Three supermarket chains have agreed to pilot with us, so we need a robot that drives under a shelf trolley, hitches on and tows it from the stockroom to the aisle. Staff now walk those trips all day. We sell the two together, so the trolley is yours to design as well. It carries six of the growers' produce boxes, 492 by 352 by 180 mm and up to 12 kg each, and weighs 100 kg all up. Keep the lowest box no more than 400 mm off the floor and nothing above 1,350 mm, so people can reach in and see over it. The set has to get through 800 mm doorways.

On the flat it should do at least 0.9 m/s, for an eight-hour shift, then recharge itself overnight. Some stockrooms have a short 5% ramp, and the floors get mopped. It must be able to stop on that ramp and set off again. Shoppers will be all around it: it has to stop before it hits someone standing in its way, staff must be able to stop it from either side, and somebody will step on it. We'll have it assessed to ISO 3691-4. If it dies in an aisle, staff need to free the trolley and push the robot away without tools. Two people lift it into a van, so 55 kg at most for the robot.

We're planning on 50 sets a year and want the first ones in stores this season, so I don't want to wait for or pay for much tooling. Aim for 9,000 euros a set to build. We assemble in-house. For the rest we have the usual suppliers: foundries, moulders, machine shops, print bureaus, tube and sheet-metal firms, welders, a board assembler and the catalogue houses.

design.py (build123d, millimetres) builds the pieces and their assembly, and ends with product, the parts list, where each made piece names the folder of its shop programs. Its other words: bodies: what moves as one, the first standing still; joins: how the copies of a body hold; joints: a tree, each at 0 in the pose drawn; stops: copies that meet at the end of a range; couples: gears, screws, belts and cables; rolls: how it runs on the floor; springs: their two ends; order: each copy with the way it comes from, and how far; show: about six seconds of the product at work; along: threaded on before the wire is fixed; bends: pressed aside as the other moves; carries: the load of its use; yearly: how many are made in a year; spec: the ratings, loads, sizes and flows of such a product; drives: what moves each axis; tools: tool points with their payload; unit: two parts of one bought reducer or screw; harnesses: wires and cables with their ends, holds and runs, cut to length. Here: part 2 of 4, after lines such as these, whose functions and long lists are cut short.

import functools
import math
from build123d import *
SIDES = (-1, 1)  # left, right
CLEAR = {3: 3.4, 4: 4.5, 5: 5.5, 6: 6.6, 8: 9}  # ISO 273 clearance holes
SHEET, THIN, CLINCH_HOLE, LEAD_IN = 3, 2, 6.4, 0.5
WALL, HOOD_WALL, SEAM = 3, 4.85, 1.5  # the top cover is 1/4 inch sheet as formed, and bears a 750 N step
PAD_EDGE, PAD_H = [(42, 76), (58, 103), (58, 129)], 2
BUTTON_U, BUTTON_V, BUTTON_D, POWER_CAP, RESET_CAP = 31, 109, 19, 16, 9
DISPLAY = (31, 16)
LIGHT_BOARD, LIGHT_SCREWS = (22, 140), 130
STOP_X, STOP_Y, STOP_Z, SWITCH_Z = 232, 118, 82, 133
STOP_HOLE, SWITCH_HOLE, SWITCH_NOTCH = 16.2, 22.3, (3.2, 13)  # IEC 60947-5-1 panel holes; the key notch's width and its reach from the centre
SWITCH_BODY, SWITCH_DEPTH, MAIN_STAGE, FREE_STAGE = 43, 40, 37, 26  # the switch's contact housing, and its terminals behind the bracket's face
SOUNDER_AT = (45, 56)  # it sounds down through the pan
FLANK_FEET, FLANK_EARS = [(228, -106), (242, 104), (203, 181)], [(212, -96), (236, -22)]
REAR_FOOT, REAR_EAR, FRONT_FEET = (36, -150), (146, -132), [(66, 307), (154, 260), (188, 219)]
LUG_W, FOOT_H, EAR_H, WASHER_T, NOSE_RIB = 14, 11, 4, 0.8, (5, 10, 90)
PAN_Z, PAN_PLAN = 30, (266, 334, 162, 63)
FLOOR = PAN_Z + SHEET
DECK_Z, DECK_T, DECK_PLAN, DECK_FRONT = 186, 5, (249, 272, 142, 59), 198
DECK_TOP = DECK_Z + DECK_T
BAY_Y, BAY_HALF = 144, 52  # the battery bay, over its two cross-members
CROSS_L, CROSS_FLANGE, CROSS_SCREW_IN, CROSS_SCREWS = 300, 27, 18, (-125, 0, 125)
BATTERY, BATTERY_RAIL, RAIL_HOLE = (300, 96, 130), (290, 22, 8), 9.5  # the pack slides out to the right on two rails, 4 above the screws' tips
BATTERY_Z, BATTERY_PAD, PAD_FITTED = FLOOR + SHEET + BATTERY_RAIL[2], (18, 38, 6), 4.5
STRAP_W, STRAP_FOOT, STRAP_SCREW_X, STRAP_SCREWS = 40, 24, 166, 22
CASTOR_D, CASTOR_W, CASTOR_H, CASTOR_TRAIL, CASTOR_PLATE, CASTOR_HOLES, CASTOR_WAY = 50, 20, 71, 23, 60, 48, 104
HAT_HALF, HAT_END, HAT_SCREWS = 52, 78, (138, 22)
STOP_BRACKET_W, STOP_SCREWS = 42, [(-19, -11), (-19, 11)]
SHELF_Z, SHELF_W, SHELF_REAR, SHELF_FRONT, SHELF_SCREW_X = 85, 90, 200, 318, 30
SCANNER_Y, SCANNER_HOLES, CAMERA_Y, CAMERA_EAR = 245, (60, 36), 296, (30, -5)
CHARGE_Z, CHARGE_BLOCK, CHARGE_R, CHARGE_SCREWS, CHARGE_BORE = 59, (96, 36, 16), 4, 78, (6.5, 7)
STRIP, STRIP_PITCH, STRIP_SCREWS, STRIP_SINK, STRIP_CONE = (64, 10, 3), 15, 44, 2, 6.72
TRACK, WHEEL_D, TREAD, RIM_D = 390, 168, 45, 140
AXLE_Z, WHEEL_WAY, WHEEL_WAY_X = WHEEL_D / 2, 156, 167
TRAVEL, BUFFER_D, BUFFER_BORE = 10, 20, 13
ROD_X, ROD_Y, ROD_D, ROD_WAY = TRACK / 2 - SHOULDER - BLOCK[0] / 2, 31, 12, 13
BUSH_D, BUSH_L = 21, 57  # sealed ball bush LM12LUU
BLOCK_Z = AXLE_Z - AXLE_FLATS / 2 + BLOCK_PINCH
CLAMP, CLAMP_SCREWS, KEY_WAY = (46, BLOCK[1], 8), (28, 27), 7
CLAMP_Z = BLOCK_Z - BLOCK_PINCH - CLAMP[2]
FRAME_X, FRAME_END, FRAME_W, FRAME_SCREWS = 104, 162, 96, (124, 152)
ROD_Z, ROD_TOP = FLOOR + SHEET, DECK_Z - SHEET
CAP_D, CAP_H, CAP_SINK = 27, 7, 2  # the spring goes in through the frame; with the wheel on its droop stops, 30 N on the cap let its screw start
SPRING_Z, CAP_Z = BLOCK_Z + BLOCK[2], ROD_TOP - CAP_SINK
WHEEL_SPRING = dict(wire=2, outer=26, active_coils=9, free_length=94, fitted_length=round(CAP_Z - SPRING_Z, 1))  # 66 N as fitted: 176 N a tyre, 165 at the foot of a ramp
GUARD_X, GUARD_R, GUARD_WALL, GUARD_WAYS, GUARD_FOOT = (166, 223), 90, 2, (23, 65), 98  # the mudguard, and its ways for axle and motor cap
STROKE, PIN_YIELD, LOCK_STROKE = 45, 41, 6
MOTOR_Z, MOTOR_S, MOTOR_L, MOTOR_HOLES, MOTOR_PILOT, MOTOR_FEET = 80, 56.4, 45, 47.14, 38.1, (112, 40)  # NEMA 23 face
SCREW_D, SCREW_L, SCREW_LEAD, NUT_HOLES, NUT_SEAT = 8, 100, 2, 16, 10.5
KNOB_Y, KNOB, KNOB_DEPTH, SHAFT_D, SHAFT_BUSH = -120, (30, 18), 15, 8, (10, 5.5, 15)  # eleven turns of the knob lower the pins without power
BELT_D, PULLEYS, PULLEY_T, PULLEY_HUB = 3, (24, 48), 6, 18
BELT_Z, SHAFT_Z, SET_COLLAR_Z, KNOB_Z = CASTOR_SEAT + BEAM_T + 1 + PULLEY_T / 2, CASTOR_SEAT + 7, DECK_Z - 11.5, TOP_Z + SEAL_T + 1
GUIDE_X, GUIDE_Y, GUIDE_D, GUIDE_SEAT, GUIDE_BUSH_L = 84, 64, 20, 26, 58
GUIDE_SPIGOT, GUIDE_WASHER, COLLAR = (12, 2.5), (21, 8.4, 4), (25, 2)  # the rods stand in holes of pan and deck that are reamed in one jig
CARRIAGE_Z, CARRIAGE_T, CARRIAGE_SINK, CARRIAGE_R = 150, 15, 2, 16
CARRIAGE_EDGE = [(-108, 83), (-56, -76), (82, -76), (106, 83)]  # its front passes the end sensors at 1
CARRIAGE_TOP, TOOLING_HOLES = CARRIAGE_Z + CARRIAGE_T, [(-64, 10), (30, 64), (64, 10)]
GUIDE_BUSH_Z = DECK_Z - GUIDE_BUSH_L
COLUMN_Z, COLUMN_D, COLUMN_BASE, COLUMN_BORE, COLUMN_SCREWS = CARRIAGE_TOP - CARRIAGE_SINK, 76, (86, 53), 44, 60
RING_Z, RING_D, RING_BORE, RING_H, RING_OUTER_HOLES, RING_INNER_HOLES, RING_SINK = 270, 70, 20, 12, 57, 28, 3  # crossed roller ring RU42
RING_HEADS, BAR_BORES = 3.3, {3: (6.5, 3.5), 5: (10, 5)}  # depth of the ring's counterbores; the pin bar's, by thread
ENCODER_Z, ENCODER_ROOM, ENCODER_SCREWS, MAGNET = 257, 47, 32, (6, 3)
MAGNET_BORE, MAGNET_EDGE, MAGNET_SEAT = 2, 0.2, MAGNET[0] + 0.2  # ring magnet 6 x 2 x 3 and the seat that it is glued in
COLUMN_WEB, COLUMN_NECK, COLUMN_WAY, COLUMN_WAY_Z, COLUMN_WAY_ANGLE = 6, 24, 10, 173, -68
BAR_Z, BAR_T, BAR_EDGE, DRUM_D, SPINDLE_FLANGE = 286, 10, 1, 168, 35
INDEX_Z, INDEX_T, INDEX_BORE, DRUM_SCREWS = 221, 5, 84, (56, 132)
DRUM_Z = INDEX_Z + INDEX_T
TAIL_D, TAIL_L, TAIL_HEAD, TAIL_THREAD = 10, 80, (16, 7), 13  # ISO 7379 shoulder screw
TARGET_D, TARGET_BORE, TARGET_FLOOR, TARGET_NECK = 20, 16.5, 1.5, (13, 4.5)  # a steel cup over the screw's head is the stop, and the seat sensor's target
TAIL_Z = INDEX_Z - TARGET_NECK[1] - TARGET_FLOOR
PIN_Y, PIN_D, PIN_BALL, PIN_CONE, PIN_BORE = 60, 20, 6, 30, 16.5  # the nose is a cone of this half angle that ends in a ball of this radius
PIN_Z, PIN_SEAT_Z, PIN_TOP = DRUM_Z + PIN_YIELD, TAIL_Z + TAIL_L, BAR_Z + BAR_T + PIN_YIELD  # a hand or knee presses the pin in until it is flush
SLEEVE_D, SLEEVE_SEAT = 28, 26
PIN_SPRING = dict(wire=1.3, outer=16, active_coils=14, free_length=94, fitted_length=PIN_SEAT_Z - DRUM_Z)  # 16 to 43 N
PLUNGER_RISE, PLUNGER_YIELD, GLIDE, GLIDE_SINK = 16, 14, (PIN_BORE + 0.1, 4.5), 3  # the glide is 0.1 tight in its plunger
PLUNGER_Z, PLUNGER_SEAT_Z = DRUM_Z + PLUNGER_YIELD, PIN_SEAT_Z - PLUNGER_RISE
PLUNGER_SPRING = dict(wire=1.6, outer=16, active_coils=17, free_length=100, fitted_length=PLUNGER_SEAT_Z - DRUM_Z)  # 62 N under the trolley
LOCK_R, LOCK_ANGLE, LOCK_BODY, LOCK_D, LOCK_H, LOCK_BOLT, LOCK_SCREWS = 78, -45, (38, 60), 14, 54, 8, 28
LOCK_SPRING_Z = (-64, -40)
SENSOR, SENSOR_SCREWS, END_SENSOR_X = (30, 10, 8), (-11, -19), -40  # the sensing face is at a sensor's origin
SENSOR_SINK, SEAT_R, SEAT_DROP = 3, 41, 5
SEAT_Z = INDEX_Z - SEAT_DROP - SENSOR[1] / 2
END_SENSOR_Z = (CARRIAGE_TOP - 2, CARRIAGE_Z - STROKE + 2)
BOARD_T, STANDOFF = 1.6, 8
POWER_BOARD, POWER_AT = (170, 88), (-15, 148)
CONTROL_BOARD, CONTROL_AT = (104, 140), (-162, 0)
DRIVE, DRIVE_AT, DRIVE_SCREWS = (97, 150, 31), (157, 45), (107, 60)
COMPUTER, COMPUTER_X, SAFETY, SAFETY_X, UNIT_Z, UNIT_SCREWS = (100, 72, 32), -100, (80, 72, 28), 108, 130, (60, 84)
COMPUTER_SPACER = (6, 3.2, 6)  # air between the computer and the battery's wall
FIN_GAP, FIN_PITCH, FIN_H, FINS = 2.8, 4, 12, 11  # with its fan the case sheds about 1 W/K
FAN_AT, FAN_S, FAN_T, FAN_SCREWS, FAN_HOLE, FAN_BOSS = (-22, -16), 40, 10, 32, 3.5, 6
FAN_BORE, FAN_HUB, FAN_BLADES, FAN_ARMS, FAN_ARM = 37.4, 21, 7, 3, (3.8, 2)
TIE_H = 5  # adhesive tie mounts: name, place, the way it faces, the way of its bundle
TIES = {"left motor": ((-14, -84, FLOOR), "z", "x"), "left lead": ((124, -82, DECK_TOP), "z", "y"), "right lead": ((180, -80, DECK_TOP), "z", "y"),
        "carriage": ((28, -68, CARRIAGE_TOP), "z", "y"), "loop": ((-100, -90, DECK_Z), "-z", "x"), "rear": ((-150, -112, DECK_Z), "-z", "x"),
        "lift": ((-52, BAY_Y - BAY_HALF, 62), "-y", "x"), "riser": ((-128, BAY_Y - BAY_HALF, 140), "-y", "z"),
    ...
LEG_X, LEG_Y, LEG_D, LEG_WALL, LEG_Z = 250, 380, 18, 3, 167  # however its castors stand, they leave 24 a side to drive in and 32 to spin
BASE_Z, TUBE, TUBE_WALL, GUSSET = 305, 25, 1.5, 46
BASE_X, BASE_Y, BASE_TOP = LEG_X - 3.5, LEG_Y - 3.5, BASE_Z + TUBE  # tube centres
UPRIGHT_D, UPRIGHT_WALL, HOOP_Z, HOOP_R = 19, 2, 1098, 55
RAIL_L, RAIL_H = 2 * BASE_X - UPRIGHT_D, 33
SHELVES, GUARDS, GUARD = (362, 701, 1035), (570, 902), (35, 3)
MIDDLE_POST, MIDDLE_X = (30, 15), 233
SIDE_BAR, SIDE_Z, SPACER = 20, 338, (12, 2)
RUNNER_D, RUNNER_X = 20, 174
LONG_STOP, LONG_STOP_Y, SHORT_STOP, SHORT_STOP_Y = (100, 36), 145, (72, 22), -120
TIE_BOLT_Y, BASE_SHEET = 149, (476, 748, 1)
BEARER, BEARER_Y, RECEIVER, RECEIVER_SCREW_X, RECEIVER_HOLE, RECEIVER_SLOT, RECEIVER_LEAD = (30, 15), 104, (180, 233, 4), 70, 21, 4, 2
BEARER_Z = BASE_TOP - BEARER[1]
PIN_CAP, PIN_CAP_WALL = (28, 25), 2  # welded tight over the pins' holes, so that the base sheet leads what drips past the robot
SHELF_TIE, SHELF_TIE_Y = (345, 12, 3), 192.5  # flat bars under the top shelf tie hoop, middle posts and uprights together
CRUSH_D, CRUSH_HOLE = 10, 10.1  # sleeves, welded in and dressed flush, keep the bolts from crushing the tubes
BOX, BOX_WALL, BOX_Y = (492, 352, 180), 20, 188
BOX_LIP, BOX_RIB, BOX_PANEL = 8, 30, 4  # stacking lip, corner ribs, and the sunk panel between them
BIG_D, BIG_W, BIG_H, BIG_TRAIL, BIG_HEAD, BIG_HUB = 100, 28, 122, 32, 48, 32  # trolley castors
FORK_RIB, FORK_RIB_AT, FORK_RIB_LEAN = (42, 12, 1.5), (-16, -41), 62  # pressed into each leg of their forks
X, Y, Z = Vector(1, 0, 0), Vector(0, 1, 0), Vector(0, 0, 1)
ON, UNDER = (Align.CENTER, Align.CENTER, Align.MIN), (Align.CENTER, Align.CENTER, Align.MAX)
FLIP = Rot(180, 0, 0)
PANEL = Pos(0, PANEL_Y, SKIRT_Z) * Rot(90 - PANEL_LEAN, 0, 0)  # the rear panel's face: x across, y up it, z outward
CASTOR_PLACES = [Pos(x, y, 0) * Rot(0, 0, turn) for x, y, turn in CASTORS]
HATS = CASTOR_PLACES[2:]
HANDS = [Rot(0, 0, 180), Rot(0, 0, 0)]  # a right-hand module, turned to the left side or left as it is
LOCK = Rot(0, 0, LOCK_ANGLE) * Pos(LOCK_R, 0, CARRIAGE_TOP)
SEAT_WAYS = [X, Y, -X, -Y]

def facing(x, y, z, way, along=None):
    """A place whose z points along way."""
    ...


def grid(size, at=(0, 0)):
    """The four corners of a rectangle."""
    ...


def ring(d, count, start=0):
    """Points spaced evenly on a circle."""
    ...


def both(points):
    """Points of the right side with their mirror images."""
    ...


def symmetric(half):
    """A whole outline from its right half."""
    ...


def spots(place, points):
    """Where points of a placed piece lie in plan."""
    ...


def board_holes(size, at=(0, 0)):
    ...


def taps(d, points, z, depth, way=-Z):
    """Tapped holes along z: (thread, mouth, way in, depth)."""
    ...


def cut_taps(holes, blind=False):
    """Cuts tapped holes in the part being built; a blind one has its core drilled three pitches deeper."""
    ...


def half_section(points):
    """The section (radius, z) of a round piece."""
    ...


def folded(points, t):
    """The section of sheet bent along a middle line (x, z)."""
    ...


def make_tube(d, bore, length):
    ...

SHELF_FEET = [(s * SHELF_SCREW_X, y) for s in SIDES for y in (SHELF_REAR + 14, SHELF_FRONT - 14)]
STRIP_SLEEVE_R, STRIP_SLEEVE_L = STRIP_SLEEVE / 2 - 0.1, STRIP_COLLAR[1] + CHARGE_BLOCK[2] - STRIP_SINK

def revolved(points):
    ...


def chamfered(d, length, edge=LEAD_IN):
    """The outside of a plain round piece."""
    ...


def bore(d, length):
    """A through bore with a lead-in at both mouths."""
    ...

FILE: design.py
def turned(outside, inside=(), holes=(), blind=True):
    """A round piece from its outside and inside, both listed upward."""
    inside = inside or [(0, outside[0][1]), (0, outside[-1][1])]
    with BuildPart() as piece:
        revolve(half_section([*outside, *reversed(inside)]), Axis.Z)
        cut_taps(holes, blind)
    return piece.part


ROD_L = ROD_TOP - ROD_Z
ROD_OUTSIDE = chamfered(ROD_D, ROD_L)
ROD_TAPS = taps(6, [(0, 0)], 0, 22, Z) + taps(6, [(0, 0)], ROD_L, 22)
CAP_SEAT = ROD_D + 0.1


def make_suspension_rod():
    return turned(ROD_OUTSIDE, holes=ROD_TAPS)


def make_suspension_bush():
    return turned(chamfered(BUSH_D, BUSH_L), bore(ROD_D + 0.04, BUSH_L))


def make_spring_cap():
    return turned(chamfered(CAP_D, CAP_H), [(CAP_SEAT / 2, 0), (CAP_SEAT / 2, CAP_SINK), (CLEAR[6] / 2, CAP_SINK), (CLEAR[6] / 2, CAP_H)])


def coil(spring):
    """The room that a coil spring takes as fitted."""
    return make_tube(spring["outer"], spring["outer"] - 2 * spring["wire"], spring["fitted_length"])


def make_suspension_spring():
    return coil(WHEEL_SPRING)


def make_droop_stop():
    return make_tube(BUFFER_D, BUFFER_BORE, CLAMP_Z - TRAVEL - ROD_Z)


def make_bump_stop():
    return make_tube(BUFFER_D, BUFFER_BORE, CAP_Z - SPRING_Z - TRAVEL)


# Coupling

GUIDE_R, GUIDE_FLANGE_Z = (GUIDE_SEAT + 0.09) / 2, CARRIAGE_Z - GUIDE_BUSH_Z  # 0.09 tight in the carriage, which closes the bore to 0.1 of play
GUIDE_OUTSIDE = [(15, 0), (15.5, LEAD_IN), (15.5, GUIDE_FLANGE_Z), (GUIDE_R, GUIDE_FLANGE_Z), (GUIDE_R, GUIDE_FLANGE_Z + CARRIAGE_T),
                 (12.5, GUIDE_FLANGE_Z + CARRIAGE_T + 1.5), (12.5, GUIDE_BUSH_L)]
GUIDE_INSIDE = bore(GUIDE_D + 0.15, GUIDE_BUSH_L)
GUIDE_L, GUIDE_END_R = DECK_Z - FLOOR + 2 * GUIDE_SPIGOT[1], (GUIDE_SPIGOT[0] - 0.03) / 2  # f7 in pan and deck, which are plated
GUIDE_END = [(GUIDE_END_R - LEAD_IN, 0), (GUIDE_END_R, LEAD_IN), (GUIDE_END_R, GUIDE_SPIGOT[1]), (GUIDE_D / 2 - 1, GUIDE_SPIGOT[1]), (GUIDE_D / 2, GUIDE_SPIGOT[1] + 1)]
LIFT_ROD_OUTSIDE = GUIDE_END + [(r, GUIDE_L - z) for r, z in reversed(GUIDE_END)]
GUIDE_TAPS = taps(8, [(0, 0)], 0, 20, Z) + taps(8, [(0, 0)], GUIDE_L, 20)
SHAFT_L = KNOB_Z + KNOB_DEPTH - 1 - SHAFT_Z
LOCK_AT, *LOCK_SPOTS = spots(LOCK, [(0, 0), *both([(LOCK_SCREWS / 2, 0)])])
CARRIAGE_TAPS = taps(3, ring(NUT_HOLES, 4), 0, CARRIAGE_T - CARRIAGE_SINK, Z)
COLUMN_SEAT, COLUMN_FLOOR = RING_Z - COLUMN_Z, ENCODER_Z - COLUMN_Z
COLUMN_L, COLUMN_SEAT_D = COLUMN_SEAT + RING_SINK, COLUMN_BASE[0] + 0.1
COLUMN_OUTSIDE = [*chamfered(*COLUMN_BASE), (COLUMN_D / 2, COLUMN_BASE[1]), *chamfered(COLUMN_D, COLUMN_L)[2:]]
COLUMN_OUT = X.rotate(Axis.Z, COLUMN_WAY_ANGLE)
SEAT_TAPS = [(3, way * SEAT_R + Z * (SEAT_Z + z - COLUMN_Z), -way, 7) for way in SEAT_WAYS for z in SENSOR_SCREWS]
COLUMN_FOOT = [(COLUMN_BORE / 2 + LEAD_IN, 0), (COLUMN_BORE / 2, LEAD_IN), (COLUMN_BORE / 2, COLUMN_FLOOR - COLUMN_WEB), (COLUMN_NECK / 2, COLUMN_FLOOR - COLUMN_WEB)]
COLUMN_HEAD = [(COLUMN_NECK / 2, COLUMN_FLOOR), (ENCODER_ROOM / 2, COLUMN_FLOOR), (ENCODER_ROOM / 2, COLUMN_SEAT), (RING_D / 2, COLUMN_SEAT),
               (RING_D / 2, COLUMN_L - LEAD_IN), (RING_D / 2 + LEAD_IN, COLUMN_L)]  # ring seat H7
COLUMN_TAPS = taps(5, ring(COLUMN_SCREWS, 4, 45), 0, 14, Z) + taps(3, ring(RING_OUTER_HOLES, 6), COLUMN_SEAT, 9)
ENCODER_TAPS = taps(3, ring(ENCODER_SCREWS, 2), COLUMN_FLOOR, COLUMN_WEB)
SPINDLE_Z = RING_Z - 3
SPINDLE_STEPS = (RING_Z + RING_H - SPINDLE_Z, BAR_Z - SPINDLE_Z, BAR_Z + 8 - SPINDLE_Z)
SPIGOT_R = (RING_BORE - 0.02) / 2  # g6 in ring and pin bar
SPINDLE_OUTSIDE = [(SPIGOT_R - LEAD_IN, 0), (SPIGOT_R, LEAD_IN), (SPIGOT_R, SPINDLE_STEPS[0]), (SPINDLE_FLANGE / 2, SPINDLE_STEPS[0]), (SPINDLE_FLANGE / 2, SPINDLE_STEPS[1]),
                   (SPIGOT_R, SPINDLE_STEPS[1]), (SPIGOT_R, SPINDLE_STEPS[2] - LEAD_IN), (SPIGOT_R - LEAD_IN, SPINDLE_STEPS[2])]
DRUM_H, SLEEVE_R = BAR_Z - DRUM_Z, (SLEEVE_SEAT + 0.05) / 2  # 0.05 tight in the pin bar
SLEEVE_OUTSIDE = [(SLEEVE_D / 2 - 1, 0), (SLEEVE_D / 2, 1), (SLEEVE_D / 2, DRUM_H), (SLEEVE_R, DRUM_H), (SLEEVE_R, DRUM_H + BAR_T - 1), (SLEEVE_R - LEAD_IN, DRUM_H + BAR_T)]
SLEEVE_INSIDE = bore(PIN_D, DRUM_H + BAR_T)
PIN_R = (PIN_D - 0.08) / 2  # 0.08 of play in the sleeve
RECEIVER_Z = BEARER_Z - RECEIVER[2]
PIN_L, PIN_SLOPE = PIN_TOP - PIN_Z, math.radians(PIN_CONE)
BALL_RIM = (PIN_BALL * math.cos(PIN_SLOPE), PIN_L - PIN_BALL * (1 - math.sin(PIN_SLOPE)))
PIN_OUTSIDE = [(PIN_R - LEAD_IN, 0), (PIN_R, LEAD_IN), (PIN_R, BALL_RIM[1] - (PIN_R - BALL_RIM[0]) / math.tan(PIN_SLOPE)), BALL_RIM, (0, PIN_L)]
TARGET_H = TAIL_HEAD[1] + TARGET_FLOOR
TARGET_L, TARGET_HOLE = TARGET_H + TARGET_NECK[1], TAIL_D + 0.1
TARGET_OUTSIDE = [(TARGET_D / 2, 0), (TARGET_D / 2, TARGET_H), (TARGET_NECK[0] / 2, TARGET_H), (TARGET_NECK[0] / 2, TARGET_L)]
PLUNGER_L = RECEIVER_Z - GLIDE[1] + GLIDE_SINK - PLUNGER_Z
PLUNGER_OUTSIDE = chamfered(2 * PIN_R, PLUNGER_L)
PIN_TAPS, PLUNGER_TAPS = [taps(8, [(0, 0)], z, TAIL_THREAD + 2, Z) for z in (PIN_SEAT_Z - PIN_Z, PLUNGER_SEAT_Z - PLUNGER_Z)]


def make_lift_rod():
    return turned(LIFT_ROD_OUTSIDE, holes=GUIDE_TAPS)


def make_guide_bush():
    return turned(GUIDE_OUTSIDE, GUIDE_INSIDE)


def make_stop_collar():
    return make_tube(COLLAR[0], COLLAR[0] - 2 * COLLAR[1], GUIDE_BUSH_Z - STROKE - FLOOR)


def make_carriage():
    with BuildPart() as carriage:
        with BuildSketch() as outline:
            Polygon(*CARRIAGE_EDGE, align=None)
            fillet(outline.vertices(), CARRIAGE_R)
        extrude(amount=CARRIAGE_T)
        with Locations((0, 0, CARRIAGE_T)):  # centres the column
            Cylinder(COLUMN_SEAT_D / 2, CARRIAGE_SINK, align=UNDER, mode=Mode.SUBTRACT)
        with Locations(*[Pos(x, y) * FLIP for x, y in GUIDES]):  # bush seats H7
            CounterSinkHole(GUIDE_SEAT / 2, GUIDE_SEAT / 2 + LEAD_IN, counter_sink_angle=90)
        Hole(NUT_SEAT / 2)
        with Locations(Pos(*LOCK_AT) * FLIP):  # seat of the lock's guide H7
            CounterSinkHole(LOCK_D / 2, LOCK_D / 2 + LEAD_IN, counter_sink_angle=90)
        for points, d in ((ring(COLUMN_SCREWS, 4, 45) + TOOLING_HOLES, CLEAR[5]), (LOCK_SPOTS, CLEAR[4])):
            with Locations(*points):
                Hole(d / 2)
        cut_taps(CARRIAGE_TAPS)
    return carriage.part


def make_column():
    with BuildPart() as column:
        add(turned(COLUMN_OUTSIDE, COLUMN_FOOT + COLUMN_HEAD, COLUMN_TAPS))
        Box(2 * SEAT_R, 2 * SEAT_R, COLUMN_L, align=ON, mode=Mode.INTERSECT)  # flats for the seat sensors
        cut_taps(SEAT_TAPS, blind=True)
        cut_taps(ENCODER_TAPS)
        with Locations(facing(0, 0, COLUMN_WAY_Z - COLUMN_Z, COLUMN_OUT, Z)):  # way of the encoder's leads
            Cylinder(COLUMN_WAY / 2, COLUMN_D, align=ON, mode=Mode.SUBTRACT)
    return column.part


def make_spindle():
    with BuildPart() as spindle:
        add(turned(SPINDLE_OUTSIDE))
        Cylinder(MAGNET_SEAT / 2, MAGNET[1], align=ON, mode=Mode.SUBTRACT)
        with Locations(*ring(RING_INNER_HOLES, 6)):
            Hole(CLEAR[3] / 2)
    return spindle.part


def make_pin_bar():
    with BuildPart() as bar:
        Cylinder(DRUM_D / 2, BAR_T, align=ON)
        chamfer(bar.edges().sort_by(Axis.Z)[-1], BAR_EDGE)
        for points, d in (([(0, 0)], RING_BORE), (PINS + PLUNGERS, SLEEVE_SEAT)):  # seats H7
            with Locations(*[Pos(x, y) * FLIP for x, y in points]):
                CounterSinkHole(d / 2, d / 2 + LEAD_IN, counter_sink_angle=90)
        for points, d, (head, sink) in ((ring(RING_INNER_HOLES, 6), 3, BAR_BORES[3]), (grid(DRUM_SCREWS), 5, BAR_BORES[5])):
            with Locations(*[(x, y, BAR_T) for x, y in points]):
                CounterBoreHole(CLEAR[d] / 2, head / 2, sink)
    return bar.part


def make_drum():
    with BuildPart() as drum:
        with BuildSketch():
            Circle(DRUM_D / 2)
            Circle(DRUM_D / 2 - WALL, mode=Mode.SUBTRACT)
            for x, y in grid(DRUM_SCREWS):  # screw columns, tied to the wall
                SlotCenterPoint((1.04 * x, 1.04 * y), (x, y), 11)
        extrude(amount=DRUM_H)
        with BuildSketch():  # yokes that steady the sleeves
            with GridLocations(0, DRUM_SCREWS[1], 1, 2):
                Rectangle(DRUM_SCREWS[0], 8)
            with Locations(*PINS):
                Circle(SLEEVE_D / 2 + WALL)
                Circle(SLEEVE_D / 2 + 0.15, mode=Mode.SUBTRACT)
        extrude(amount=14)
        with Locations(*grid(DRUM_SCREWS)):
            Hole(CLEAR[5] / 2)
    return drum.part


INDEX_TAPS = taps(5, grid(DRUM_SCREWS), INDEX_T, INDEX_T)


def make_index_ring():
    with BuildPart() as index:
        add(make_tube(DRUM_D, INDEX_BORE, INDEX_T))
        with BuildSketch(), PolarLocations(DRUM_D / 2, 4, LOCK_ANGLE):  # notches for the lock
            SlotCenterToCenter(DRUM_D - 2 * LOCK_R + 2, LOCK_BOLT + 0.5)
        extrude(amount=INDEX_T, mode=Mode.SUBTRACT)
        with Locations(*PINS, *PLUNGERS):
            Hole(TAIL_D / 2 + 0.4)
        cut_taps(INDEX_TAPS)
    return index.part


def make_pin_sleeve():
    return turned(SLEEVE_OUTSIDE, SLEEVE_INSIDE)


def make_coupling_pin():
    with BuildPart() as pin:
        with BuildSketch(Plane.XZ):
            with BuildLine():
                Polyline(PIN_OUTSIDE[-1], (0, 0), *PIN_OUTSIDE[:-1])
                RadiusArc(BALL_RIM, PIN_OUTSIDE[-1], -PIN_BALL)
            make_face()
        revolve(axis=Axis.Z)
        cut_taps(PIN_TAPS, blind=True)
        Cylinder(PIN_BORE / 2, PIN_SEAT_Z - PIN_Z, align=ON, mode=Mode.SUBTRACT)
    return pin.part


def make_plunger():
    with BuildPart() as plunger:
        add(turned(PLUNGER_OUTSIDE, holes=PLUNGER_TAPS))
        Cylinder(PIN_BORE / 2, PLUNGER_SEAT_Z - PLUNGER_Z, align=ON, mode=Mode.SUBTRACT)
        with Locations((0, 0, PLUNGER_L)):
            Hole(PIN_BORE / 2, GLIDE_SINK)
    return plunger.part


def make_plunger_glide():
    return turned(chamfered(*GLIDE))


def make_pin_tail():
    head, r, tip = TAIL_HEAD[0] / 2, TAIL_D / 2, TAIL_L + TAIL_THREAD
    with BuildPart() as screw:
        revolve(half_section([*shank(8, tip), (4, -TAIL_L), (r, -TAIL_L), (r, 0), (head, 0), (head, TAIL_HEAD[1]), (0, TAIL_HEAD[1])]), Axis.Z)
        cut_socket(5, TAIL_HEAD[1], 4)
    return screw.part


def make_seat_target():
    return turned(TARGET_OUTSIDE, [(TARGET_BORE / 2, 0), (TARGET_BORE / 2, TAIL_HEAD[1]), (TARGET_HOLE / 2, TAIL_HEAD[1]), (TARGET_HOLE / 2, TARGET_L)])


def make_plunger_spring():
    return coil(PLUNGER_SPRING)


def make_pin_spring():
    return coil(PIN_SPRING)


LIFT_MOTOR_TAPS = taps(4, grid((MOTOR_HOLES, MOTOR_HOLES)), 0, 9)
RING_TAPS = taps(3, ring(RING_INNER_HOLES, 6), RING_H, RING_H)


def make_lift_motor():
    with BuildPart() as motor:
        Box(MOTOR_S, MOTOR_S, MOTOR_L, align=UNDER)
        chamfer(motor.edges().filter_by(Axis.Z), 3)
        Cylinder(MOTOR_PILOT / 2, 1.6, align=ON)
        Cylinder(SCREW_D / 2 + 0.05, 2 * 40, mode=Mode.SUBTRACT)
        with Locations((0, 0, -24)):  # room of the rotor
            Cylinder(11.2, 24.2, mode=Mode.SUBTRACT)
        with Locations((0, MOTOR_S / 2, 7 - MOTOR_L)):  # socket
            Box(16, 12, 7)
        cut_taps(LIFT_MOTOR_TAPS)
    return motor.part


def make_lift_screw():
    r = SCREW_D / 2
    return turned([(r, -39), (r, -36), (11, -36), (11, -12), (r, -12), (r, SCREW_L - 1), (r - 1, SCREW_L)])


def make_lift_nut():
    with BuildPart() as nut:
        Cylinder(11, 3.5, align=UNDER)
        with Locations((0, 0, -5)):
            Cylinder(5.1, 15, align=ON)
        Hole(SCREW_D / 2 + 0.05)
        with PolarLocations(NUT_HOLES / 2, 4):
            Hole(1.75)
    return nut.part


PULLEY_TAPS, KNOB_TAPS, SET_COLLAR_TAPS = [[(4, Vector(r, 0, PULLEY_T), -X, r - 3)] for r in (PULLEY_HUB / 2, KNOB[0] / 2, SHAFT_D)]


def make_pulley(d):
    with BuildPart() as pulley:
        Cylinder((d + BELT_D) / 2, PULLEY_T)
        with BuildSketch(Plane.XZ), Locations((d / 2 + BELT_D, 0)):
            SlotCenterToCenter(2 * BELT_D, BELT_D)
        revolve(axis=Axis.Z, mode=Mode.SUBTRACT)
        Cylinder(PULLEY_HUB / 2, 1.5 * PULLEY_T, align=ON)
        Hole(SHAFT_D / 2 + 0.01)
        cut_taps(PULLEY_TAPS)
    return pulley.part


def make_knob_belt():
    small, large = (d / 2 for d in PULLEYS)
    lean = math.asin((small - large) / KNOB_Y)
    a, b, c, d = symmetric([(r * math.cos(lean), y + r * math.sin(lean)) for r, y in ((small, 0), (large, KNOB_Y))])
    with BuildPart() as belt:
        with BuildLine():
            run = Line(a, b)
            ThreePointArc(b, (0, KNOB_Y - large), c)
            Line(c, d)
            ThreePointArc(d, (0, small), a)
        with BuildSketch(Plane(run @ 0, z_dir=run % 0)):
            Circle(BELT_D / 2)
        sweep()
    return belt.part


def make_knob_shaft():
    return turned(chamfered(SHAFT_D, SHAFT_L))


def make_set_collar():  # DIN 705
    with BuildPart() as collar:
        with Locations((0, 0, PULLEY_T)):
            Cylinder(SHAFT_D, SHAFT_D)
            Hole(SHAFT_D / 2 + 0.02)
        cut_taps(SET_COLLAR_TAPS)
    return collar.part


def make_shaft_bush():
    d, length, flange = SHAFT_BUSH
    return turned([(d / 2, 1 - length), (d / 2, 0), (flange / 2, 0), (flange / 2, 1)], [(SHAFT_D / 2 + 0.04, z) for z in (1 - length, 1)])


def make_lowering_knob():
    with BuildPart() as knob:
        add(turned(chamfered(*KNOB, 1)))
        with PolarLocations(KNOB[0] / 2 + 0.5, 18, 10):  # flutes
            Cylinder(1, KNOB[1], align=ON, mode=Mode.SUBTRACT)
        Cylinder(SHAFT_D / 2 + 0.03, KNOB_DEPTH, align=ON, mode=Mode.SUBTRACT)
        cut_taps(KNOB_TAPS)
    return knob.part


def make_slewing_outer_ring():
    with BuildPart() as outer:
        revolve(half_section([(20.8, 0), (RING_D / 2 - 0.6, 0), (RING_D / 2, 0.6), (RING_D / 2, RING_H), (20.8, RING_H), (20.8, 9), (23.8, 6), (20.8, 3)]), Axis.Z)
        with Locations(*[(x, y, RING_H) for x, y in ring(RING_OUTER_HOLES, 6)]):
            CounterBoreHole(CLEAR[3] / 2, 3.25, RING_HEADS)
    return outer.part


def make_slewing_inner_ring():
    return turned([(20.75, 0), (20.75, 3), (23.75, 6), (20.75, 9), (20.75, RING_H)], bore(RING_BORE, RING_H), RING_TAPS, blind=False)


LOCK_TAPS = taps(4, both([(LOCK_SCREWS / 2, 0)]), -CARRIAGE_T, 7)
ARMATURE_R, ARMATURE_TOP = 8, -CARRIAGE_T - 5


def make_lock_solenoid():
    foot, guide, bolt = -CARRIAGE_T - LOCK_BODY[1], LOCK_D / 2 - 0.01, LOCK_BOLT / 2 + 0.03
    return turned([(LOCK_BODY[0] / 2, foot), (LOCK_BODY[0] / 2, -CARRIAGE_T), (guide, -CARRIAGE_T), (guide, LOCK_H)],
                  [(0, foot), (0, LOCK_SPRING_Z[0]), (ARMATURE_R + 0.05, LOCK_SPRING_Z[0]), (ARMATURE_R + 0.05, ARMATURE_TOP), (bolt, ARMATURE_TOP), (bolt, LOCK_H)], LOCK_TAPS)


def make_lock_bolt():
    foot, tip = LOCK_SPRING_Z[0] + LOCK_STROKE, DRUM_Z - 0.3 - CARRIAGE_TOP
    return turned([(ARMATURE_R, foot), (ARMATURE_R, ARMATURE_TOP), (LOCK_BOLT / 2, ARMATURE_TOP), (LOCK_BOLT / 2, tip - LEAD_IN), (LOCK_BOLT / 2 - LEAD_IN, tip)],
                  [(4.2, foot), (4.2, LOCK_SPRING_Z[1]), (0, LOCK_SPRING_Z[1]), (0, tip)])


def make_lock_spring():
    return make_tube(8, 7, LOCK_SPRING_Z[1] - LOCK_SPRING_Z[0])


# Boards and bought electrics

def bare_board(size, holes):
    with BuildPart() as board:
        with BuildSketch():
            Rectangle(*size)
            with Locations(*holes):
                Circle(1.6, mode=Mode.SUBTRACT)
        extrude(amount=BOARD_T)
    return board.part


LIGHT_HOLES = [(0, s * LIGHT_SCREWS / 2) for s in SIDES]
SCANNER_TAPS = taps(4, grid(SCANNER_HOLES), 0, 8, Z)
SOCKET_H = 2

SOCKETS = {  # of the bought units: plug, place, size of the shroud
    "Battery": {"power": ("XT60", facing(-BATTERY[0] / 2, 34, 57, -X, Z), (20, 12)), "data": ("JST PH 3", facing(-BATTERY[0] / 2, 34, 107, -X), (10, 6))},
    "Servo drive": {"power": ("XT60", facing(-27, DRIVE[1] / 2, 14, Y), (20, 12)), "data": ("JST PH 6", facing(-2, DRIVE[1] / 2, 14, Y), (16, 6)),
                    "safety": ("JST PHD 2x7", facing(22, DRIVE[1] / 2, 14, Y), (18, 7)),
                    **{f"{side} {use}": (plug, facing(x, -DRIVE[1] / 2, 12, -Y), size) for side, xs in (("left", (-36, -14)), ("right", (35, 13)))
                       for x, (use, plug, size) in zip(xs, (("phases", "MR30", (16, 8)), ("signals", "JST PH 9", (22, 6))))}},
    "Computer": {"power": ("pluggable 3.81 4", facing(-25, COMPUTER[1] / 2, 14, Y), (18, 9)), "network": ("RJ45", Pos(21, -26, COMPUTER[2]), (16, 14)),
                 "camera": ("USB-A", Pos(40, -22, COMPUTER[2]), (15, 8)), "fan": ("JST PH 2", facing(8, COMPUTER[1] / 2, 20, Y), (8, 6))},
    "Safety controller": {"relays": ("Micro-Fit 2x9", facing(10, SAFETY[1] / 2, 18, Y), (31, 9)), "drive": ("JST PHD 2x7", facing(-27, SAFETY[1] / 2, 18, Y), (18, 7)),
                          "scanner": ("pluggable 3.81 10", Pos(-14, -22, SAFETY[2]), (41, 9)),
                          **{use: (f"pluggable 3.81 {pins}", facing(-SAFETY[0] / 2, y, 14, -X), (4 * pins + 2, 9)) for use, y, pins in (("left stop", -16, 8), ("right stop", 11, 4), ("sounder", 27, 2))}},
    "Scanner": {"power": ("M12 12", facing(40, 24, 20, X), (14, 14)), "network": ("M8 4", facing(-40, 27, 30, -X), (10, 10))},
    "Depth camera": {"data": ("USB-C", facing(-44, 8, 12.5, -X), (11, 5))}}


def add_sockets(unit):
    for _, place, size in SOCKETS[unit].values():
        with Locations(place):
            Box(*size, SOCKET_H, align=ON)


def make_power_board():
    return bare_board(POWER_BOARD, board_holes(POWER_BOARD))


def make_controller_board():
    return bare_board(CONTROL_BOARD, board_holes(CONTROL_BOARD))


def make_light_board():
    return bare_board(LIGHT_BOARD, LIGHT_HOLES)


def make_battery():
    with BuildPart() as pack:
        Box(*BATTERY, align=ON)
        fillet(pack.edges(), 4)
        add_sockets("Battery")
    return pack.part


def cased_unit(size, screws, flange, thread=3, ribbed=True):
    """A case with four screw ears."""
    with BuildPart() as unit:
        Box(*size, align=ON)
        fillet(unit.edges().filter_by(Axis.Z), 3)
        if ribbed:
            with Locations((0, 0, size[2])), GridLocations(7, 0, int(size[0] / 7) - 2, 1):
                Box(3, size[1] / 2 - 6, 3, align=(Align.CENTER, Align.MIN, Align.MAX), mode=Mode.SUBTRACT)
        with BuildSketch(), GridLocations(*screws, 2, 2):
            RectangleRounded(13, 13, 3)
            Circle(CLEAR[thread] / 2, mode=Mode.SUBTRACT)
        extrude(amount=flange)
    return unit.part


def make_servo_drive():
    with BuildPart() as drive:
        add(cased_unit(DRIVE, DRIVE_SCREWS, EAR_H, 4))
        Box(DRIVE[0] - 8, DRIVE[1], 4, align=ON, mode=Mode.SUBTRACT)
        add_sockets("Servo drive")
    return drive.part


FAN_SPOTS = grid((FAN_SCREWS, FAN_SCREWS), FAN_AT)
FAN_TAPS = taps(3, FAN_SPOTS, COMPUTER[2], 8)


def make_computer():
    with BuildPart() as computer:
        add(cased_unit(COMPUTER, UNIT_SCREWS, SHEET, ribbed=False))
        with BuildSketch(Plane.XY.offset(COMPUTER[2])):  # upright channels under the fan
            with Locations((FAN_AT[0], 0)), GridLocations(FIN_PITCH, 0, FINS, 1):
                Rectangle(FIN_GAP, COMPUTER[1])
            with Locations(*FAN_SPOTS):
                Circle(FAN_BOSS / 2, mode=Mode.SUBTRACT)
        extrude(amount=-FIN_H, mode=Mode.SUBTRACT)
        cut_taps(FAN_TAPS)
        add_sockets("Computer")
    return computer.part


def make_fan_frame():
    with BuildPart() as frame:
        with BuildSketch():
            RectangleRounded(FAN_S, FAN_S, 3.4)
            Circle(FAN_BORE / 2, mode=Mode.SUBTRACT)
            with GridLocations(FAN_SCREWS, FAN_SCREWS, 2, 2):
                Circle(FAN_HOLE / 2, mode=Mode.SUBTRACT)
        extrude(amount=FAN_T)
        with BuildSketch():  # the motor's base and its struts
            Circle(FAN_HUB / 2)
            with PolarLocations(FAN_BORE / 4, FAN_ARMS, -90):
                Rectangle(FAN_BORE / 2 + 1, FAN_ARM[0])
        extrude(amount=FAN_ARM[1])
    return frame.part


def make_fan_rotor():
    low, high = FAN_ARM[1] + 0.4, FAN_T - 0.5
    with BuildPart() as rotor:
        with Locations((0, 0, (low + high) / 2)):
            with PolarLocations((FAN_HUB + FAN_BORE) / 4, FAN_BLADES):  # flat blades
                Box(FAN_HUB / 2 + 1, 10, 0.8, rotation=(38, 0, 0))
            Cylinder(FAN_HUB / 2, high - low)
            Cylinder(FAN_BORE / 2 - 0.6, high - low, mode=Mode.INTERSECT)
    return rotor.part


def make_aerial():
    with BuildPart() as aerial:
        Cylinder(4, 8, align=ON)
        Cone(3.8, 3, 26, align=ON)
    return aerial.part


def make_safety_controller():
    with BuildPart() as controller:
        add(cased_unit(SAFETY, UNIT_SCREWS, SHEET))
        add_sockets("Safety controller")
    return controller.part


def make_scanner():
    with BuildPart() as scanner:
        with BuildSketch():
            RectangleRounded(80, 80, 8)
        extrude(amount=47)
        revolve(half_section([(0, 47), (29, 47), (35, 78), (37, 78), (37, 88), (33, 92), (0, 92)]), Axis.Z)  # window and cap
        cut_taps(SCANNER_TAPS)
        add_sockets("Scanner")
    return scanner.part


def make_depth_camera():
    with BuildPart() as camera:
        with BuildSketch(Plane.XZ), Locations((0, 12.5)):
            SlotOverall(90, 25)
        extrude(amount=-25)
        with Locations(*[facing(x, 25, 12.5, Y) for x in (-32, -17, 11, 32)]):  # lenses
            Hole(4.5, 1)
        with BuildSketch(), Locations(*both([CAMERA_EAR])):
            RectangleRounded(10, 11, 2)
            Circle(CLEAR[3] / 2, mode=Mode.SUBTRACT)
        extrude(amount=3)
        add_sockets("Depth camera")
    return camera.part


def make_swivel_encoder():
    with BuildPart() as encoder:
        Cylinder(20, 2, align=ON)
        Cylinder(12, 8.5, align=ON)
        with Locations(*ring(ENCODER_SCREWS, 2)):
            Hole(CLEAR[3] / 2)
    return encoder.part


def make_magnet():
    with BuildPart() as magnet:
        Cylinder(MAGNET[0] / 2, MAGNET[1], align=ON)
        chamfer(magnet.edges().filter_by(GeomType.CIRCLE), MAGNET_EDGE)
        Hole(MAGNET_BORE / 2)
    return magnet.part


def make_inductive_sensor():
    with BuildPart() as sensor:
        with Locations((SENSOR[1] / 2, 0)):
            Box(*SENSOR, align=(Align.MAX, Align.CENTER, Align.MIN))
        with Locations(*[(x, 0, SENSOR[2]) for x in SENSOR_SCREWS]):
            CounterBoreHole(1.6, 3.1, SENSOR_SINK)
    return sensor.part


def make_stop_button():
    return turned([(7.5, -28), (7.5, -10), (8, -10), (8, 0), (10, 0), (10, 5)])


def make_stop_mushroom():
    with BuildPart() as head:
        revolve(half_section([(0, 5), (7, 5), (7, 13), (15, 15), (15, 27), (0, 27)]), Axis.Z)
        fillet(head.edges().filter_by(GeomType.CIRCLE).sort_by(Axis.Z)[-1], 3)
    return head.part


def make_main_switch():
    with BuildPart() as switch:
        with BuildSketch(Plane.XY.offset(-SHEET)):
            RectangleRounded(SWITCH_BODY, SWITCH_BODY, 5)
        extrude(amount=-SWITCH_DEPTH)
        add(turned([(11, -SHEET), (11, 6)]))
        with Locations((0, 0, -SHEET)):
            Box(*(size - 0.2 for size in SWITCH_NOTCH), 2, align=(Align.CENTER, Align.MAX, Align.MIN))
        Box(6, 20, 13, align=ON)
    return switch.part


def make_sounder():
    return turned([(11, -26), (11, 0), (14, 0), (14, 4), (12, 6)])


def make_push_button(cap):
    return turned([(8.5, -30), (8.5, -16), (BUTTON_D / 2, -16), (BUTTON_D / 2, 0), (11, 0), (10, 2)], [(0, -30), (0, -2), (cap / 2, -2), (cap / 2, 2)])


def make_button_cap(d):
    return turned([(d / 2, -2), (d / 2, 2), (d / 2 - 0.5, 2.4)])


def make_display():
    with BuildPart() as display:
        Box(*DISPLAY, 1.5, align=ON)
        Box(DISPLAY[0] - 2.4, DISPLAY[1] - 2.4, 12, align=UNDER)
    return display.part


def make_floor_lamp():
    with BuildPart() as lamp:
        Cylinder(4, 18, align=UNDER)
        Cylinder(6, 5, align=ON)
        fillet(lamp.edges().sort_by(Axis.Z)[-1], 3)
    return lamp.part


def make_tie_mount():
    with BuildPart() as mount:
        Box(13, 13, 1.5, align=ON)
        Box(9, 5, TIE_H, align=ON)
        with Locations((0, 0, 1.5)):
            Box(5, 5, 2, align=ON, mode=Mode.SUBTRACT)
    return mount.part


# Standard fasteners

def cut_socket(key, top, depth):
    with BuildSketch(Plane.XY.offset(top)) as socket:
        RegularPolygon(key / 2, 6, major_radius=False)
    extrude(socket.sketch, -depth, mode=Mode.SUBTRACT)


def shank(d, length):
    return [(0, -length), (0.38 * d, -length), (d / 2, 0.12 * d - length)]


@functools.cache
def make_button_screw(d, length):  # ISO 7380
    head, high, key = {3: (5.7, 1.65, 2), 4: (7.6, 2.2, 2.5), 5: (9.5, 2.75, 3), 6: (10.5, 3.3, 4), 8: (14, 4.4, 5)}[d]
    with BuildPart() as screw:
        revolve(half_section([*shank(d, length), (d / 2, 0), (head / 2, 0), (head / 2, 0.2 * high), (0.41 * head, 0.65 * high), (0.26 * head, high), (0, high)]), Axis.Z)
        cut_socket(key, high, 0.6 * high)
    return screw.part


@functools.cache
def make_cap_screw(d, length):  # ISO 4762
    head, key = {3: (5.5, 2.5), 4: (7, 3), 5: (8.5, 4), 6: (10, 5)}[d]
    with BuildPart() as screw:
        revolve(half_section([*shank(d, length), (d / 2, 0), (head / 2, 0), (head / 2, d), (0, d)]), Axis.Z)
        cut_socket(key, d, 0.5 * d)
    return screw.part


def make_countersunk_screw(d, length):  # ISO 10642
    with BuildPart() as screw:
        revolve(half_section([*shank(d, length), (d / 2, -0.62 * d), (1.12 * d, 0), (0, 0)]), Axis.Z)
        cut_socket(2, 0, 0.4 * d)
    return screw.part


def make_set_screw(d, length):  # ISO 4026
    with BuildPart() as screw:
        revolve(half_section([*shank(d, length), (d / 2, 0), (0, 0)]), Axis.Z)
        cut_socket(d / 2, 0, 0.6 * d)
    return screw.part


def make_nut(d, flats, high):
    with BuildPart() as nut:
        with BuildSketch():
            RegularPolygon(flats / 2, 6, major_radius=False)
            Circle(d / 2, mode=Mode.SUBTRACT)
        extrude(amount=high)
    return nut.part


def make_lock_nut(d):  # ISO 10511
    flats, body, high = {3: (5.5, 2.4, 4), 6: (10, 5.2, 7)}[d]
    with BuildPart() as nut:
        add(make_nut(d, flats, body))
        revolve(half_section([(d / 2, body), (0.47 * flats, body), (0.4 * flats, high), (d / 2, high)]), Axis.Z)
    return nut.part


def make_clinch_nut():
    return revolved([(2.5, -0.9), (CLINCH_HOLE / 2, -0.9), (CLINCH_HOLE / 2, 0), (4.35, 0), (4.35, 2), (2.5, 2)])


def make_standoff(d, flats, high):
    with BuildPart() as standoff:
        with BuildSketch():
            RegularPolygon(flats / 2, 6, major_radius=False)
        extrude(amount=high)
        Cylinder(d / 2, 1.5 * d, align=UNDER)
        cut_taps(taps(d, [(0, 0)], high, 2 * d))
    return standoff.part


def make_insert(d, length):
    return revolved([(d / 2, -length), (d / 2 + 0.5, -length), (d / 2 + 0.5, 0), (d / 2, 0)])


# Trolley

def box_tube(w, h, length, mitred=False):
    """Rectangular tube along x, about its middle; mitres leave the +y side the longer."""
    with BuildPart() as tube:
        with BuildSketch(Plane.YZ):
            RectangleRounded(w, h, 2)
            RectangleRounded(w - 2 * TUBE_WALL, h - 2 * TUBE_WALL, 2 - TUBE_WALL, mode=Mode.SUBTRACT)
        extrude(amount=length / 2 + (w if mitred else 0), both=True)
        for s in SIDES if mitred else ():
            split(bisect_by=Plane((s * length / 2, 0, 0), z_dir=(-s, 1, 0)))
    return tube.part


def make_base_end():
    return box_tube(TUBE, TUBE, 2 * BASE_X, mitred=True)


def make_base_side():
    with BuildPart() as tube:
        add(box_tube(TUBE, TUBE, 2 * BASE_Y, mitred=True))
        with Locations((TIE_BOLT_Y, 0)):
            Hole(CRUSH_HOLE / 2)
    return tube.part


def make_bearer():
    with BuildPart() as tube:
        add(box_tube(*BEARER, 2 * BASE_X - TUBE))
        with GridLocations(2 * RECEIVER_SCREW_X, 0, 2, 1):
            Hole(CRUSH_HOLE / 2)
    return tube.part


def make_side_bar():
    with BuildPart() as tube:
        add(box_tube(SIDE_BAR, SIDE_BAR, 2 * BASE_Y - UPRIGHT_D))
        with Locations((TIE_BOLT_Y, 0)):
            Hole(CRUSH_HOLE / 2)
    return tube.part


def make_base_sleeve():
    return make_tube(CRUSH_D, CRUSH_D - 2 * TUBE_WALL, TUBE)


def make_bearer_sleeve():
    return make_tube(CRUSH_D, CRUSH_D - 2 * TUBE_WALL, BEARER[1])


def make_bar_sleeve():
    return make_tube(CRUSH_D, CRUSH_D - 2 * TUBE_WALL, SIDE_BAR)


def make_middle_post():
    return box_tube(*MIDDLE_POST, SHELVES[2] - SIDE_Z - SIDE_BAR)


def make_leg():
    with BuildPart() as leg:
        add(make_tube(LEG_D, LEG_D - 2 * LEG_WALL, BASE_Z - LEG_Z))
        cut_taps(LEG_TAPS)
        r, deep = STEM_SPIGOT[0] / 2, STEM_SPIGOT[1] + 1  # seat of the stem's spigot H7
        revolve(half_section([(0, 0), (r + STEM_ROOT, 0), (r, STEM_ROOT), (r, deep), (0, deep + 0.6 * r)]), Axis.Z, mode=Mode.SUBTRACT)
    return leg.part


STEM_H, STEM_SPIGOT, STEM_ROOT, STEM_FLATS = LEG_Z - BIG_H, (15, 24), 0.6, (17, 10)  # the spigot takes the bending, the thread above it only the pull
STEM_R, STEM_NECK = (STEM_SPIGOT[0] - 0.04) / 2, STEM_H + STEM_SPIGOT[1]
LEG_TAPS = taps(14, [(0, 0)], STEM_SPIGOT[1] + 1, 23, Z)
STEM_TAPS = taps(12, [(0, 0)], 0, 28, Z)  # for the castor's M12 x 25 stem
STEM_OUTSIDE = [(LEG_D / 2, 0), (LEG_D / 2, STEM_H), (STEM_R + STEM_ROOT, STEM_H), (STEM_R, STEM_H + STEM_ROOT), (STEM_R, STEM_NECK - LEAD_IN), (STEM_R - LEAD_IN, STEM_NECK),
                (5.5, STEM_NECK), (5.5, STEM_NECK + 4), (7, STEM_NECK + 4), (7, STEM_NECK + 18.5), (5.5, STEM_NECK + 20)]


def make_leg_stem():
    with BuildPart() as stem:
        revolve(half_section([(0, 0), *STEM_OUTSIDE, (0, STEM_OUTSIDE[-1][1])]), Axis.Z)
        cut_taps(STEM_TAPS, blind=True)
        with GridLocations(STEM_FLATS[0] + LEG_D, 0, 2, 1):  # spanner flats
            Box(LEG_D, LEG_D, STEM_FLATS[1], align=ON, mode=Mode.SUBTRACT)
    return stem.part


def make_gusset():
    with BuildPart() as gusset:
        with BuildSketch():
            Polygon((0, 0), (GUSSET, 0), (GUSSET, 3), (3, GUSSET), (0, GUSSET), align=None)
        extrude(amount=SHEET)
    return gusset.part


def make_hoop():
    high = HOOP_Z - BASE_TOP
    with BuildPart() as hoop:
        with BuildLine(Plane.XZ):
            FilletPolyline((-BASE_X, 0), (-BASE_X, high), (BASE_X, high), (BASE_X, 0), radius=HOOP_R)
        with BuildSketch(), Locations((-BASE_X, 0)):
            Circle(UPRIGHT_D / 2)
            Circle(UPRIGHT_D / 2 - UPRIGHT_WALL, mode=Mode.SUBTRACT)
        sweep()
    return hoop.part


def make_upright():
    return make_tube(UPRIGHT_D, UPRIGHT_D - 2 * UPRIGHT_WALL, SHELVES[2] - BASE_TOP)


def make_runner():
    return make_tube(RUNNER_D, RUNNER_D - 2 * TUBE_WALL, 2 * LEG_Y)


def make_rack_spacer():
    return make_tube(SPACER[0], SPACER[0] - 2 * SPACER[1], SIDE_Z - BASE_TOP)


RAIL_LINE = [(RAIL_H - THIN / 2, 0), (0, 0), (0, THIN / 2 - RAIL_H)]


def make_shelf_rail():
    with BuildPart() as rail:
        extrude(folded(RAIL_LINE, THIN), RAIL_L / 2, both=True)
    return rail.part


def make_guard_rail():
    with BuildPart() as rail:
        Box(RAIL_L, GUARD[1], GUARD[0])
    return rail.part


def make_shelf_tie():
    with BuildPart() as tie:
        Box(*SHELF_TIE)
    return tie.part


def box_stop(size):
    with BuildPart() as stop:
        with BuildSketch():
            RectangleRounded(*size, 5, align=(Align.CENTER, Align.MIN))
        extrude(amount=SHEET)
    return stop.part


def make_long_box_stop():
    return box_stop(LONG_STOP)


def make_short_box_stop():
    return box_stop(SHORT_STOP)


def make_receiver_plate(lead=RECEIVER_LEAD):
    with BuildPart() as plate:
        with BuildSketch():
            RectangleRounded(*RECEIVER[:2], 10)
            with Locations((0, PIN_Y)):
                Circle(RECEIVER_HOLE / 2, mode=Mode.SUBTRACT)
            with Locations((0, -PIN_Y)):
                SlotCenterToCenter(RECEIVER_SLOT, RECEIVER_HOLE, rotation=90, mode=Mode.SUBTRACT)
            with Locations(*RECEIVER_SPOTS):
                Circle(CLEAR[6] / 2, mode=Mode.SUBTRACT)
        extrude(amount=RECEIVER[2])
        if lead:
            chamfer([e for e in plate.edges().group_by(Axis.Z)[0] if abs(e.center().X) < PIN_D and abs(e.center().Y) < BEARER_Y], lead)
    return plate.part


def make_base_sheet():
    with BuildPart() as sheet:
        with BuildSketch() as outline:
            Rectangle(*BASE_SHEET[:2])
            chamfer(outline.vertices(), 28)
            for points, d in ((PINS, PIN_CAP[0] - 2 * PIN_CAP_WALL), (RECEIVER_SPOTS, CLEAR[6])):
                with Locations(*points):
                    Circle(d / 2, mode=Mode.SUBTRACT)
        extrude(amount=BASE_SHEET[2])
    return sheet.part


PIN_CAP_OUTSIDE = [(PIN_CAP[0] / 2, 0), *chamfered(*PIN_CAP, 1)[2:]]


def make_pin_cap():
    with BuildPart() as cap:
        add(turned(PIN_CAP_OUTSIDE))
        Cylinder(PIN_CAP[0] / 2 - PIN_CAP_WALL, PIN_CAP[1] - PIN_CAP_WALL, align=ON, mode=Mode.SUBTRACT)
    return cap.part


def make_tube_plug(d, wall):
    with BuildPart() as plug:
        Cylinder(d / 2, 3, align=ON)
        fillet(plug.edges().sort_by(Axis.Z)[-1], 2)
        Cylinder(d / 2 - wall, 11, align=UNDER)
    return plug.part


def make_post_plug():
    with BuildPart() as plug:
        with BuildSketch():
            RectangleRounded(*MIDDLE_POST, 2)
        extrude(amount=3)
        with BuildSketch():
            RectangleRounded(*(size - 2 * TUBE_WALL for size in MIDDLE_POST), 2)
        extrude(amount=-11)
    return plug.part


def make_box():
    long, wide, high = BOX
    with BuildPart() as box:
        for inset, top in ((0, high - BOX_LIP), (BOX_LIP, high)):
            with BuildSketch():
                RectangleRounded(long - 2 * inset, wide - 2 * inset, 18 - inset)
            extrude(amount=top)
        with BuildSketch(Plane.XY.offset(BOX_WALL)):
            RectangleRounded(long - 2 * BOX_WALL, wide - 2 * BOX_WALL, 10)
        extrude(amount=high, mode=Mode.SUBTRACT)
        fillet(box.edges().group_by(Axis.Z)[0] + box.edges().group_by(Axis.Z)[-1], 3)
        with BuildSketch(), GridLocations(0, wide, 1, 2):
            SlotOverall(long - 2 * BOX_RIB, 2 * BOX_PANEL)
        extrude(amount=high - 2 * BOX_LIP, mode=Mode.SUBTRACT)
    return box.part


def make_trolley_castor_head():
    with BuildPart() as head:
        Cylinder(BIG_HEAD / 2, 9, align=UNDER)
        fillet(head.edges().sort_by(Axis.Z)[-1], 5)
        Cylinder(6, 18, align=UNDER)  # king pin, riveted under the fork
        with Locations((0, 0, -18)):
            Cylinder(8.5, 2, align=UNDER)
        Cylinder(6, 25, align=ON)  # M12 x 25 stem
        chamfer(head.edges().sort_by(Axis.Z)[-1], 1)
    return head.part


def make_trolley_castor_fork():
    top, axle, t = -9.2, Pos(-BIG_TRAIL, 0, BIG_D / 2 - BIG_H), 2.5
    with BuildPart() as fork:
        with BuildSketch(Plane.XZ) as side:
            Polygon((20, top - 6), (-24, top - 6), (-BIG_TRAIL - 9, -48), (-BIG_TRAIL - 11, -89), (-BIG_TRAIL + 9, -89), (20, -30), align=None)
            fillet([v for v in side.vertices() if v.Y < -25], 9)
        extrude(amount=BIG_HUB / 2 + t, both=True)
        with Locations((0, 0, top - 6 - t)):
            Box(2 * BIG_D, BIG_HUB, BIG_D, align=UNDER, mode=Mode.SUBTRACT)
        with Locations((0, 0, top)):  # ball race
            Cylinder(BIG_HEAD / 2, 6 + t, align=UNDER)
            Cylinder(6.1, 10, align=UNDER, mode=Mode.SUBTRACT)
        with Locations(axle * Rot(90, 0, 0)):
            Cylinder(4, BIG_HUB + 2 * t)
        with BuildSketch(*[Plane(axle * Rot(s * 90, 0, 0)).offset(BIG_HUB / 2 + t) for s in SIDES]):  # bolt head and nut
            RegularPolygon(6.5, 6, major_radius=False)
        extrude(amount=5)
        with BuildSketch(Plane.XZ.offset(BIG_HUB / 2 + t)), Locations(FORK_RIB_AT):
            SlotOverall(*FORK_RIB[:2], rotation=FORK_RIB_LEAN)
        mirror(extrude(amount=FORK_RIB[2], taper=45), Plane.XZ)
    return fork.part


def castor_wheel(d, w, hub, axle):
    """A castor's wheel body along z, without its tyre."""
    rim = 0.39 * d
    half = [(axle / 2 + 0.1, hub / 2 - 0.2), (1.2 * axle, hub / 2 - 0.2), (1.4 * axle, w / 4), (rim - 4, w / 4), (rim - 3, w / 2 - 1), (rim, w / 2 - 1)]
    with BuildPart() as wheel:
        revolve(half_section([*[(r, -z) for r, z in half], *reversed(half)]), Axis.Z)
    return wheel.part


def castor_tyre(d, w):
    with BuildPart() as tyre:
        Cylinder(d / 2, w)
        fillet(tyre.edges().filter_by(GeomType.CIRCLE), 0.09 * d)
        Hole(0.39 * d)
    return tyre.part


def make_trolley_castor_wheel():
    with BuildPart() as wheel:
        add(castor_wheel(BIG_D, BIG_W, BIG_HUB, 8))
        for s in SIDES:  # thread guards
            revolve(half_section([(8, 0), (0.35 * BIG_D, 0), (0.35 * BIG_D, s * (BIG_W / 2 - 1)), (0.3 * BIG_D, s * BIG_W / 2), (8, s * (BIG_HUB / 2 - 1))]), Axis.Z)
    return wheel.part


def make_trolley_castor_tyre():
    return castor_tyre(BIG_D, BIG_W)


# Places

CORNERS = grid((2 * LEG_X, 2 * LEG_Y))
TRAILING = Rot(0, 0, 90)
NOSE_WALL = BAY_Y + BAY_HALF
CHARGER = facing(0, SHELF_FRONT, CHARGE_Z, Y)
STRIPS = [CHARGER * Pos(0, s * STRIP_PITCH / 2, CHARGE_BLOCK[2] - STRIP_SINK) for s in SIDES]
STRIP_STUDS = [strip * Pos(s * STRIP_SCREWS / 2, 0, -STRIP_SLEEVE_L) for strip in STRIPS for s in SIDES]
TERMINALS = (2, 3)  # the studs that carry a ring terminal
HUBS = [hand * facing(TRACK / 2, 0, AXLE_Z, X) for hand in HANDS]
BLOCKS = [Pos(s * ROD_X, 0, BLOCK_Z) for s in SIDES]
CLAMP_SPOTS = [p for block in BLOCKS for p in spots(block, grid(CLAMP_SCREWS))]
CASTOR_SPOTS = [p for place in CASTOR_PLACES for p in spots(place, grid((CASTOR_HOLES, CASTOR_HOLES)))]
RODS = grid((2 * ROD_X, 2 * ROD_Y))
GUIDES = both([(GUIDE_X, GUIDE_Y)])
GUARD_FEET = grid((TRACK, 2 * GUARD_FOOT))
STRAPS = [Pos(0, BAY_Y) * hand for hand in HANDS]
SCREW_PULLEY, KNOB_PULLEY, SET_COLLAR, KNOB_AT = Pos(0, 0, BELT_Z) * Rot(0, 0, 90) * FLIP, *[Pos(0, KNOB_Y, z) * Rot(0, 0, -90) for z in (BELT_Z, SET_COLLAR_Z, KNOB_Z)]
PINS, PLUNGERS = [(0, s * PIN_Y) for s in SIDES], both([(PIN_Y, 0)])
STOP_BRACKET = Pos(-STOP_X, STOP_Y) * HANDS[0]
STOPS = [facing(s * STOP_X, STOP_Y, STOP_Z, s * X) for s in SIDES]
SWITCH, SOUNDER = facing(-STOP_X, STOP_Y, SWITCH_Z, -X), Pos(*SOUNDER_AT, PAN_Z) * FLIP
BUTTONS = [PANEL * Pos(s * BUTTON_U, BUTTON_V, PAD_H) for s in SIDES]
GAUGE = PANEL * Pos(0, BUTTON_V, PAD_H)
SEAT_SENSORS = [facing(*(way * SEAT_R + Z * SEAT_Z), way, Z) for way in SEAT_WAYS]
END_SENSORS = [facing(END_SENSOR_X, BAY_Y - BAY_HALF, z, -Y) for z in END_SENSOR_Z]
COMPUTER_AT, SAFETY_AT = [facing(x, NOSE_WALL + gap, UNIT_Z, Y, -X) for x, gap in ((COMPUTER_X, COMPUTER_SPACER[2]), (SAFETY_X, 0))]
FAN = COMPUTER_AT * Pos(*FAN_AT, COMPUTER[2]) * Rot(0, 0, 180)
UNITS = {"Battery": Pos(0, BAY_Y, BATTERY_Z), "Servo drive": Pos(*DRIVE_AT, DECK_TOP), "Computer": COMPUTER_AT, "Safety controller": SAFETY_AT,
         "Scanner": Pos(0, SCANNER_Y, SHELF_Z), "Depth camera": Pos(0, CAMERA_Y, SHELF_Z)}
BOARD_SPOTS = board_holes(POWER_BOARD, POWER_AT) + board_holes(CONTROL_BOARD, CONTROL_AT)
FRAME_SPOTS = both([(x, 0) for x in FRAME_SCREWS])
CROSS_SPOTS = [(x, BAY_Y + s * (BAY_HALF - CROSS_SCREW_IN)) for s in SIDES for x in CROSS_SCREWS]
PAN_SPOTS = {"hats": [p for hat in HATS for p in spots(hat, grid(HAT_SCREWS))], "frames": FRAME_SPOTS, "lift": grid(MOTOR_FEET), "crosses": CROSS_SPOTS,
             "shelf": SHELF_FEET, "stop": spots(STOP_BRACKET, STOP_SCREWS)}
STRAP_SPOTS = grid((2 * STRAP_SCREW_X, STRAP_SCREWS), (0, BAY_Y))
RECEIVER_SPOTS = grid((2 * RECEIVER_SCREW_X, 2 * BEARER_Y))
LEFT_FEET = [(-x, y) for x, y in FLANK_FEET]
COVER_FEET = both([REAR_FOOT]) + both(FRONT_FEET) + LEFT_FEET
COVER_EARS = both([REAR_EAR]) + both(FLANK_EARS)
WAYS = {"x": X, "y": Y, "z": Z, "-y": -Y, "-z": -Z}
TIE_PLACES = {name: facing(*at, WAYS[up], WAYS[along]) for name, (at, up, along) in TIES.items()}
TAILS = [Pos(x, y, TAIL_Z - down) for points, down in ((PINS, 0), (PLUNGERS, PLUNGER_RISE)) for x, y in points]
RAIL_YS = [(-BASE_Y, 1), (-(MIDDLE_POST[1] + THIN) / 2, -1), ((MIDDLE_POST[1] + THIN) / 2, 1), (BASE_Y, -1)]  # web, and the way the flange points
RAILS = [facing(0, y, z - THIN / 2, Z if shelf else -Z, way * Y) for shelf, z in enumerate(SHELVES) for y, way in RAIL_YS]
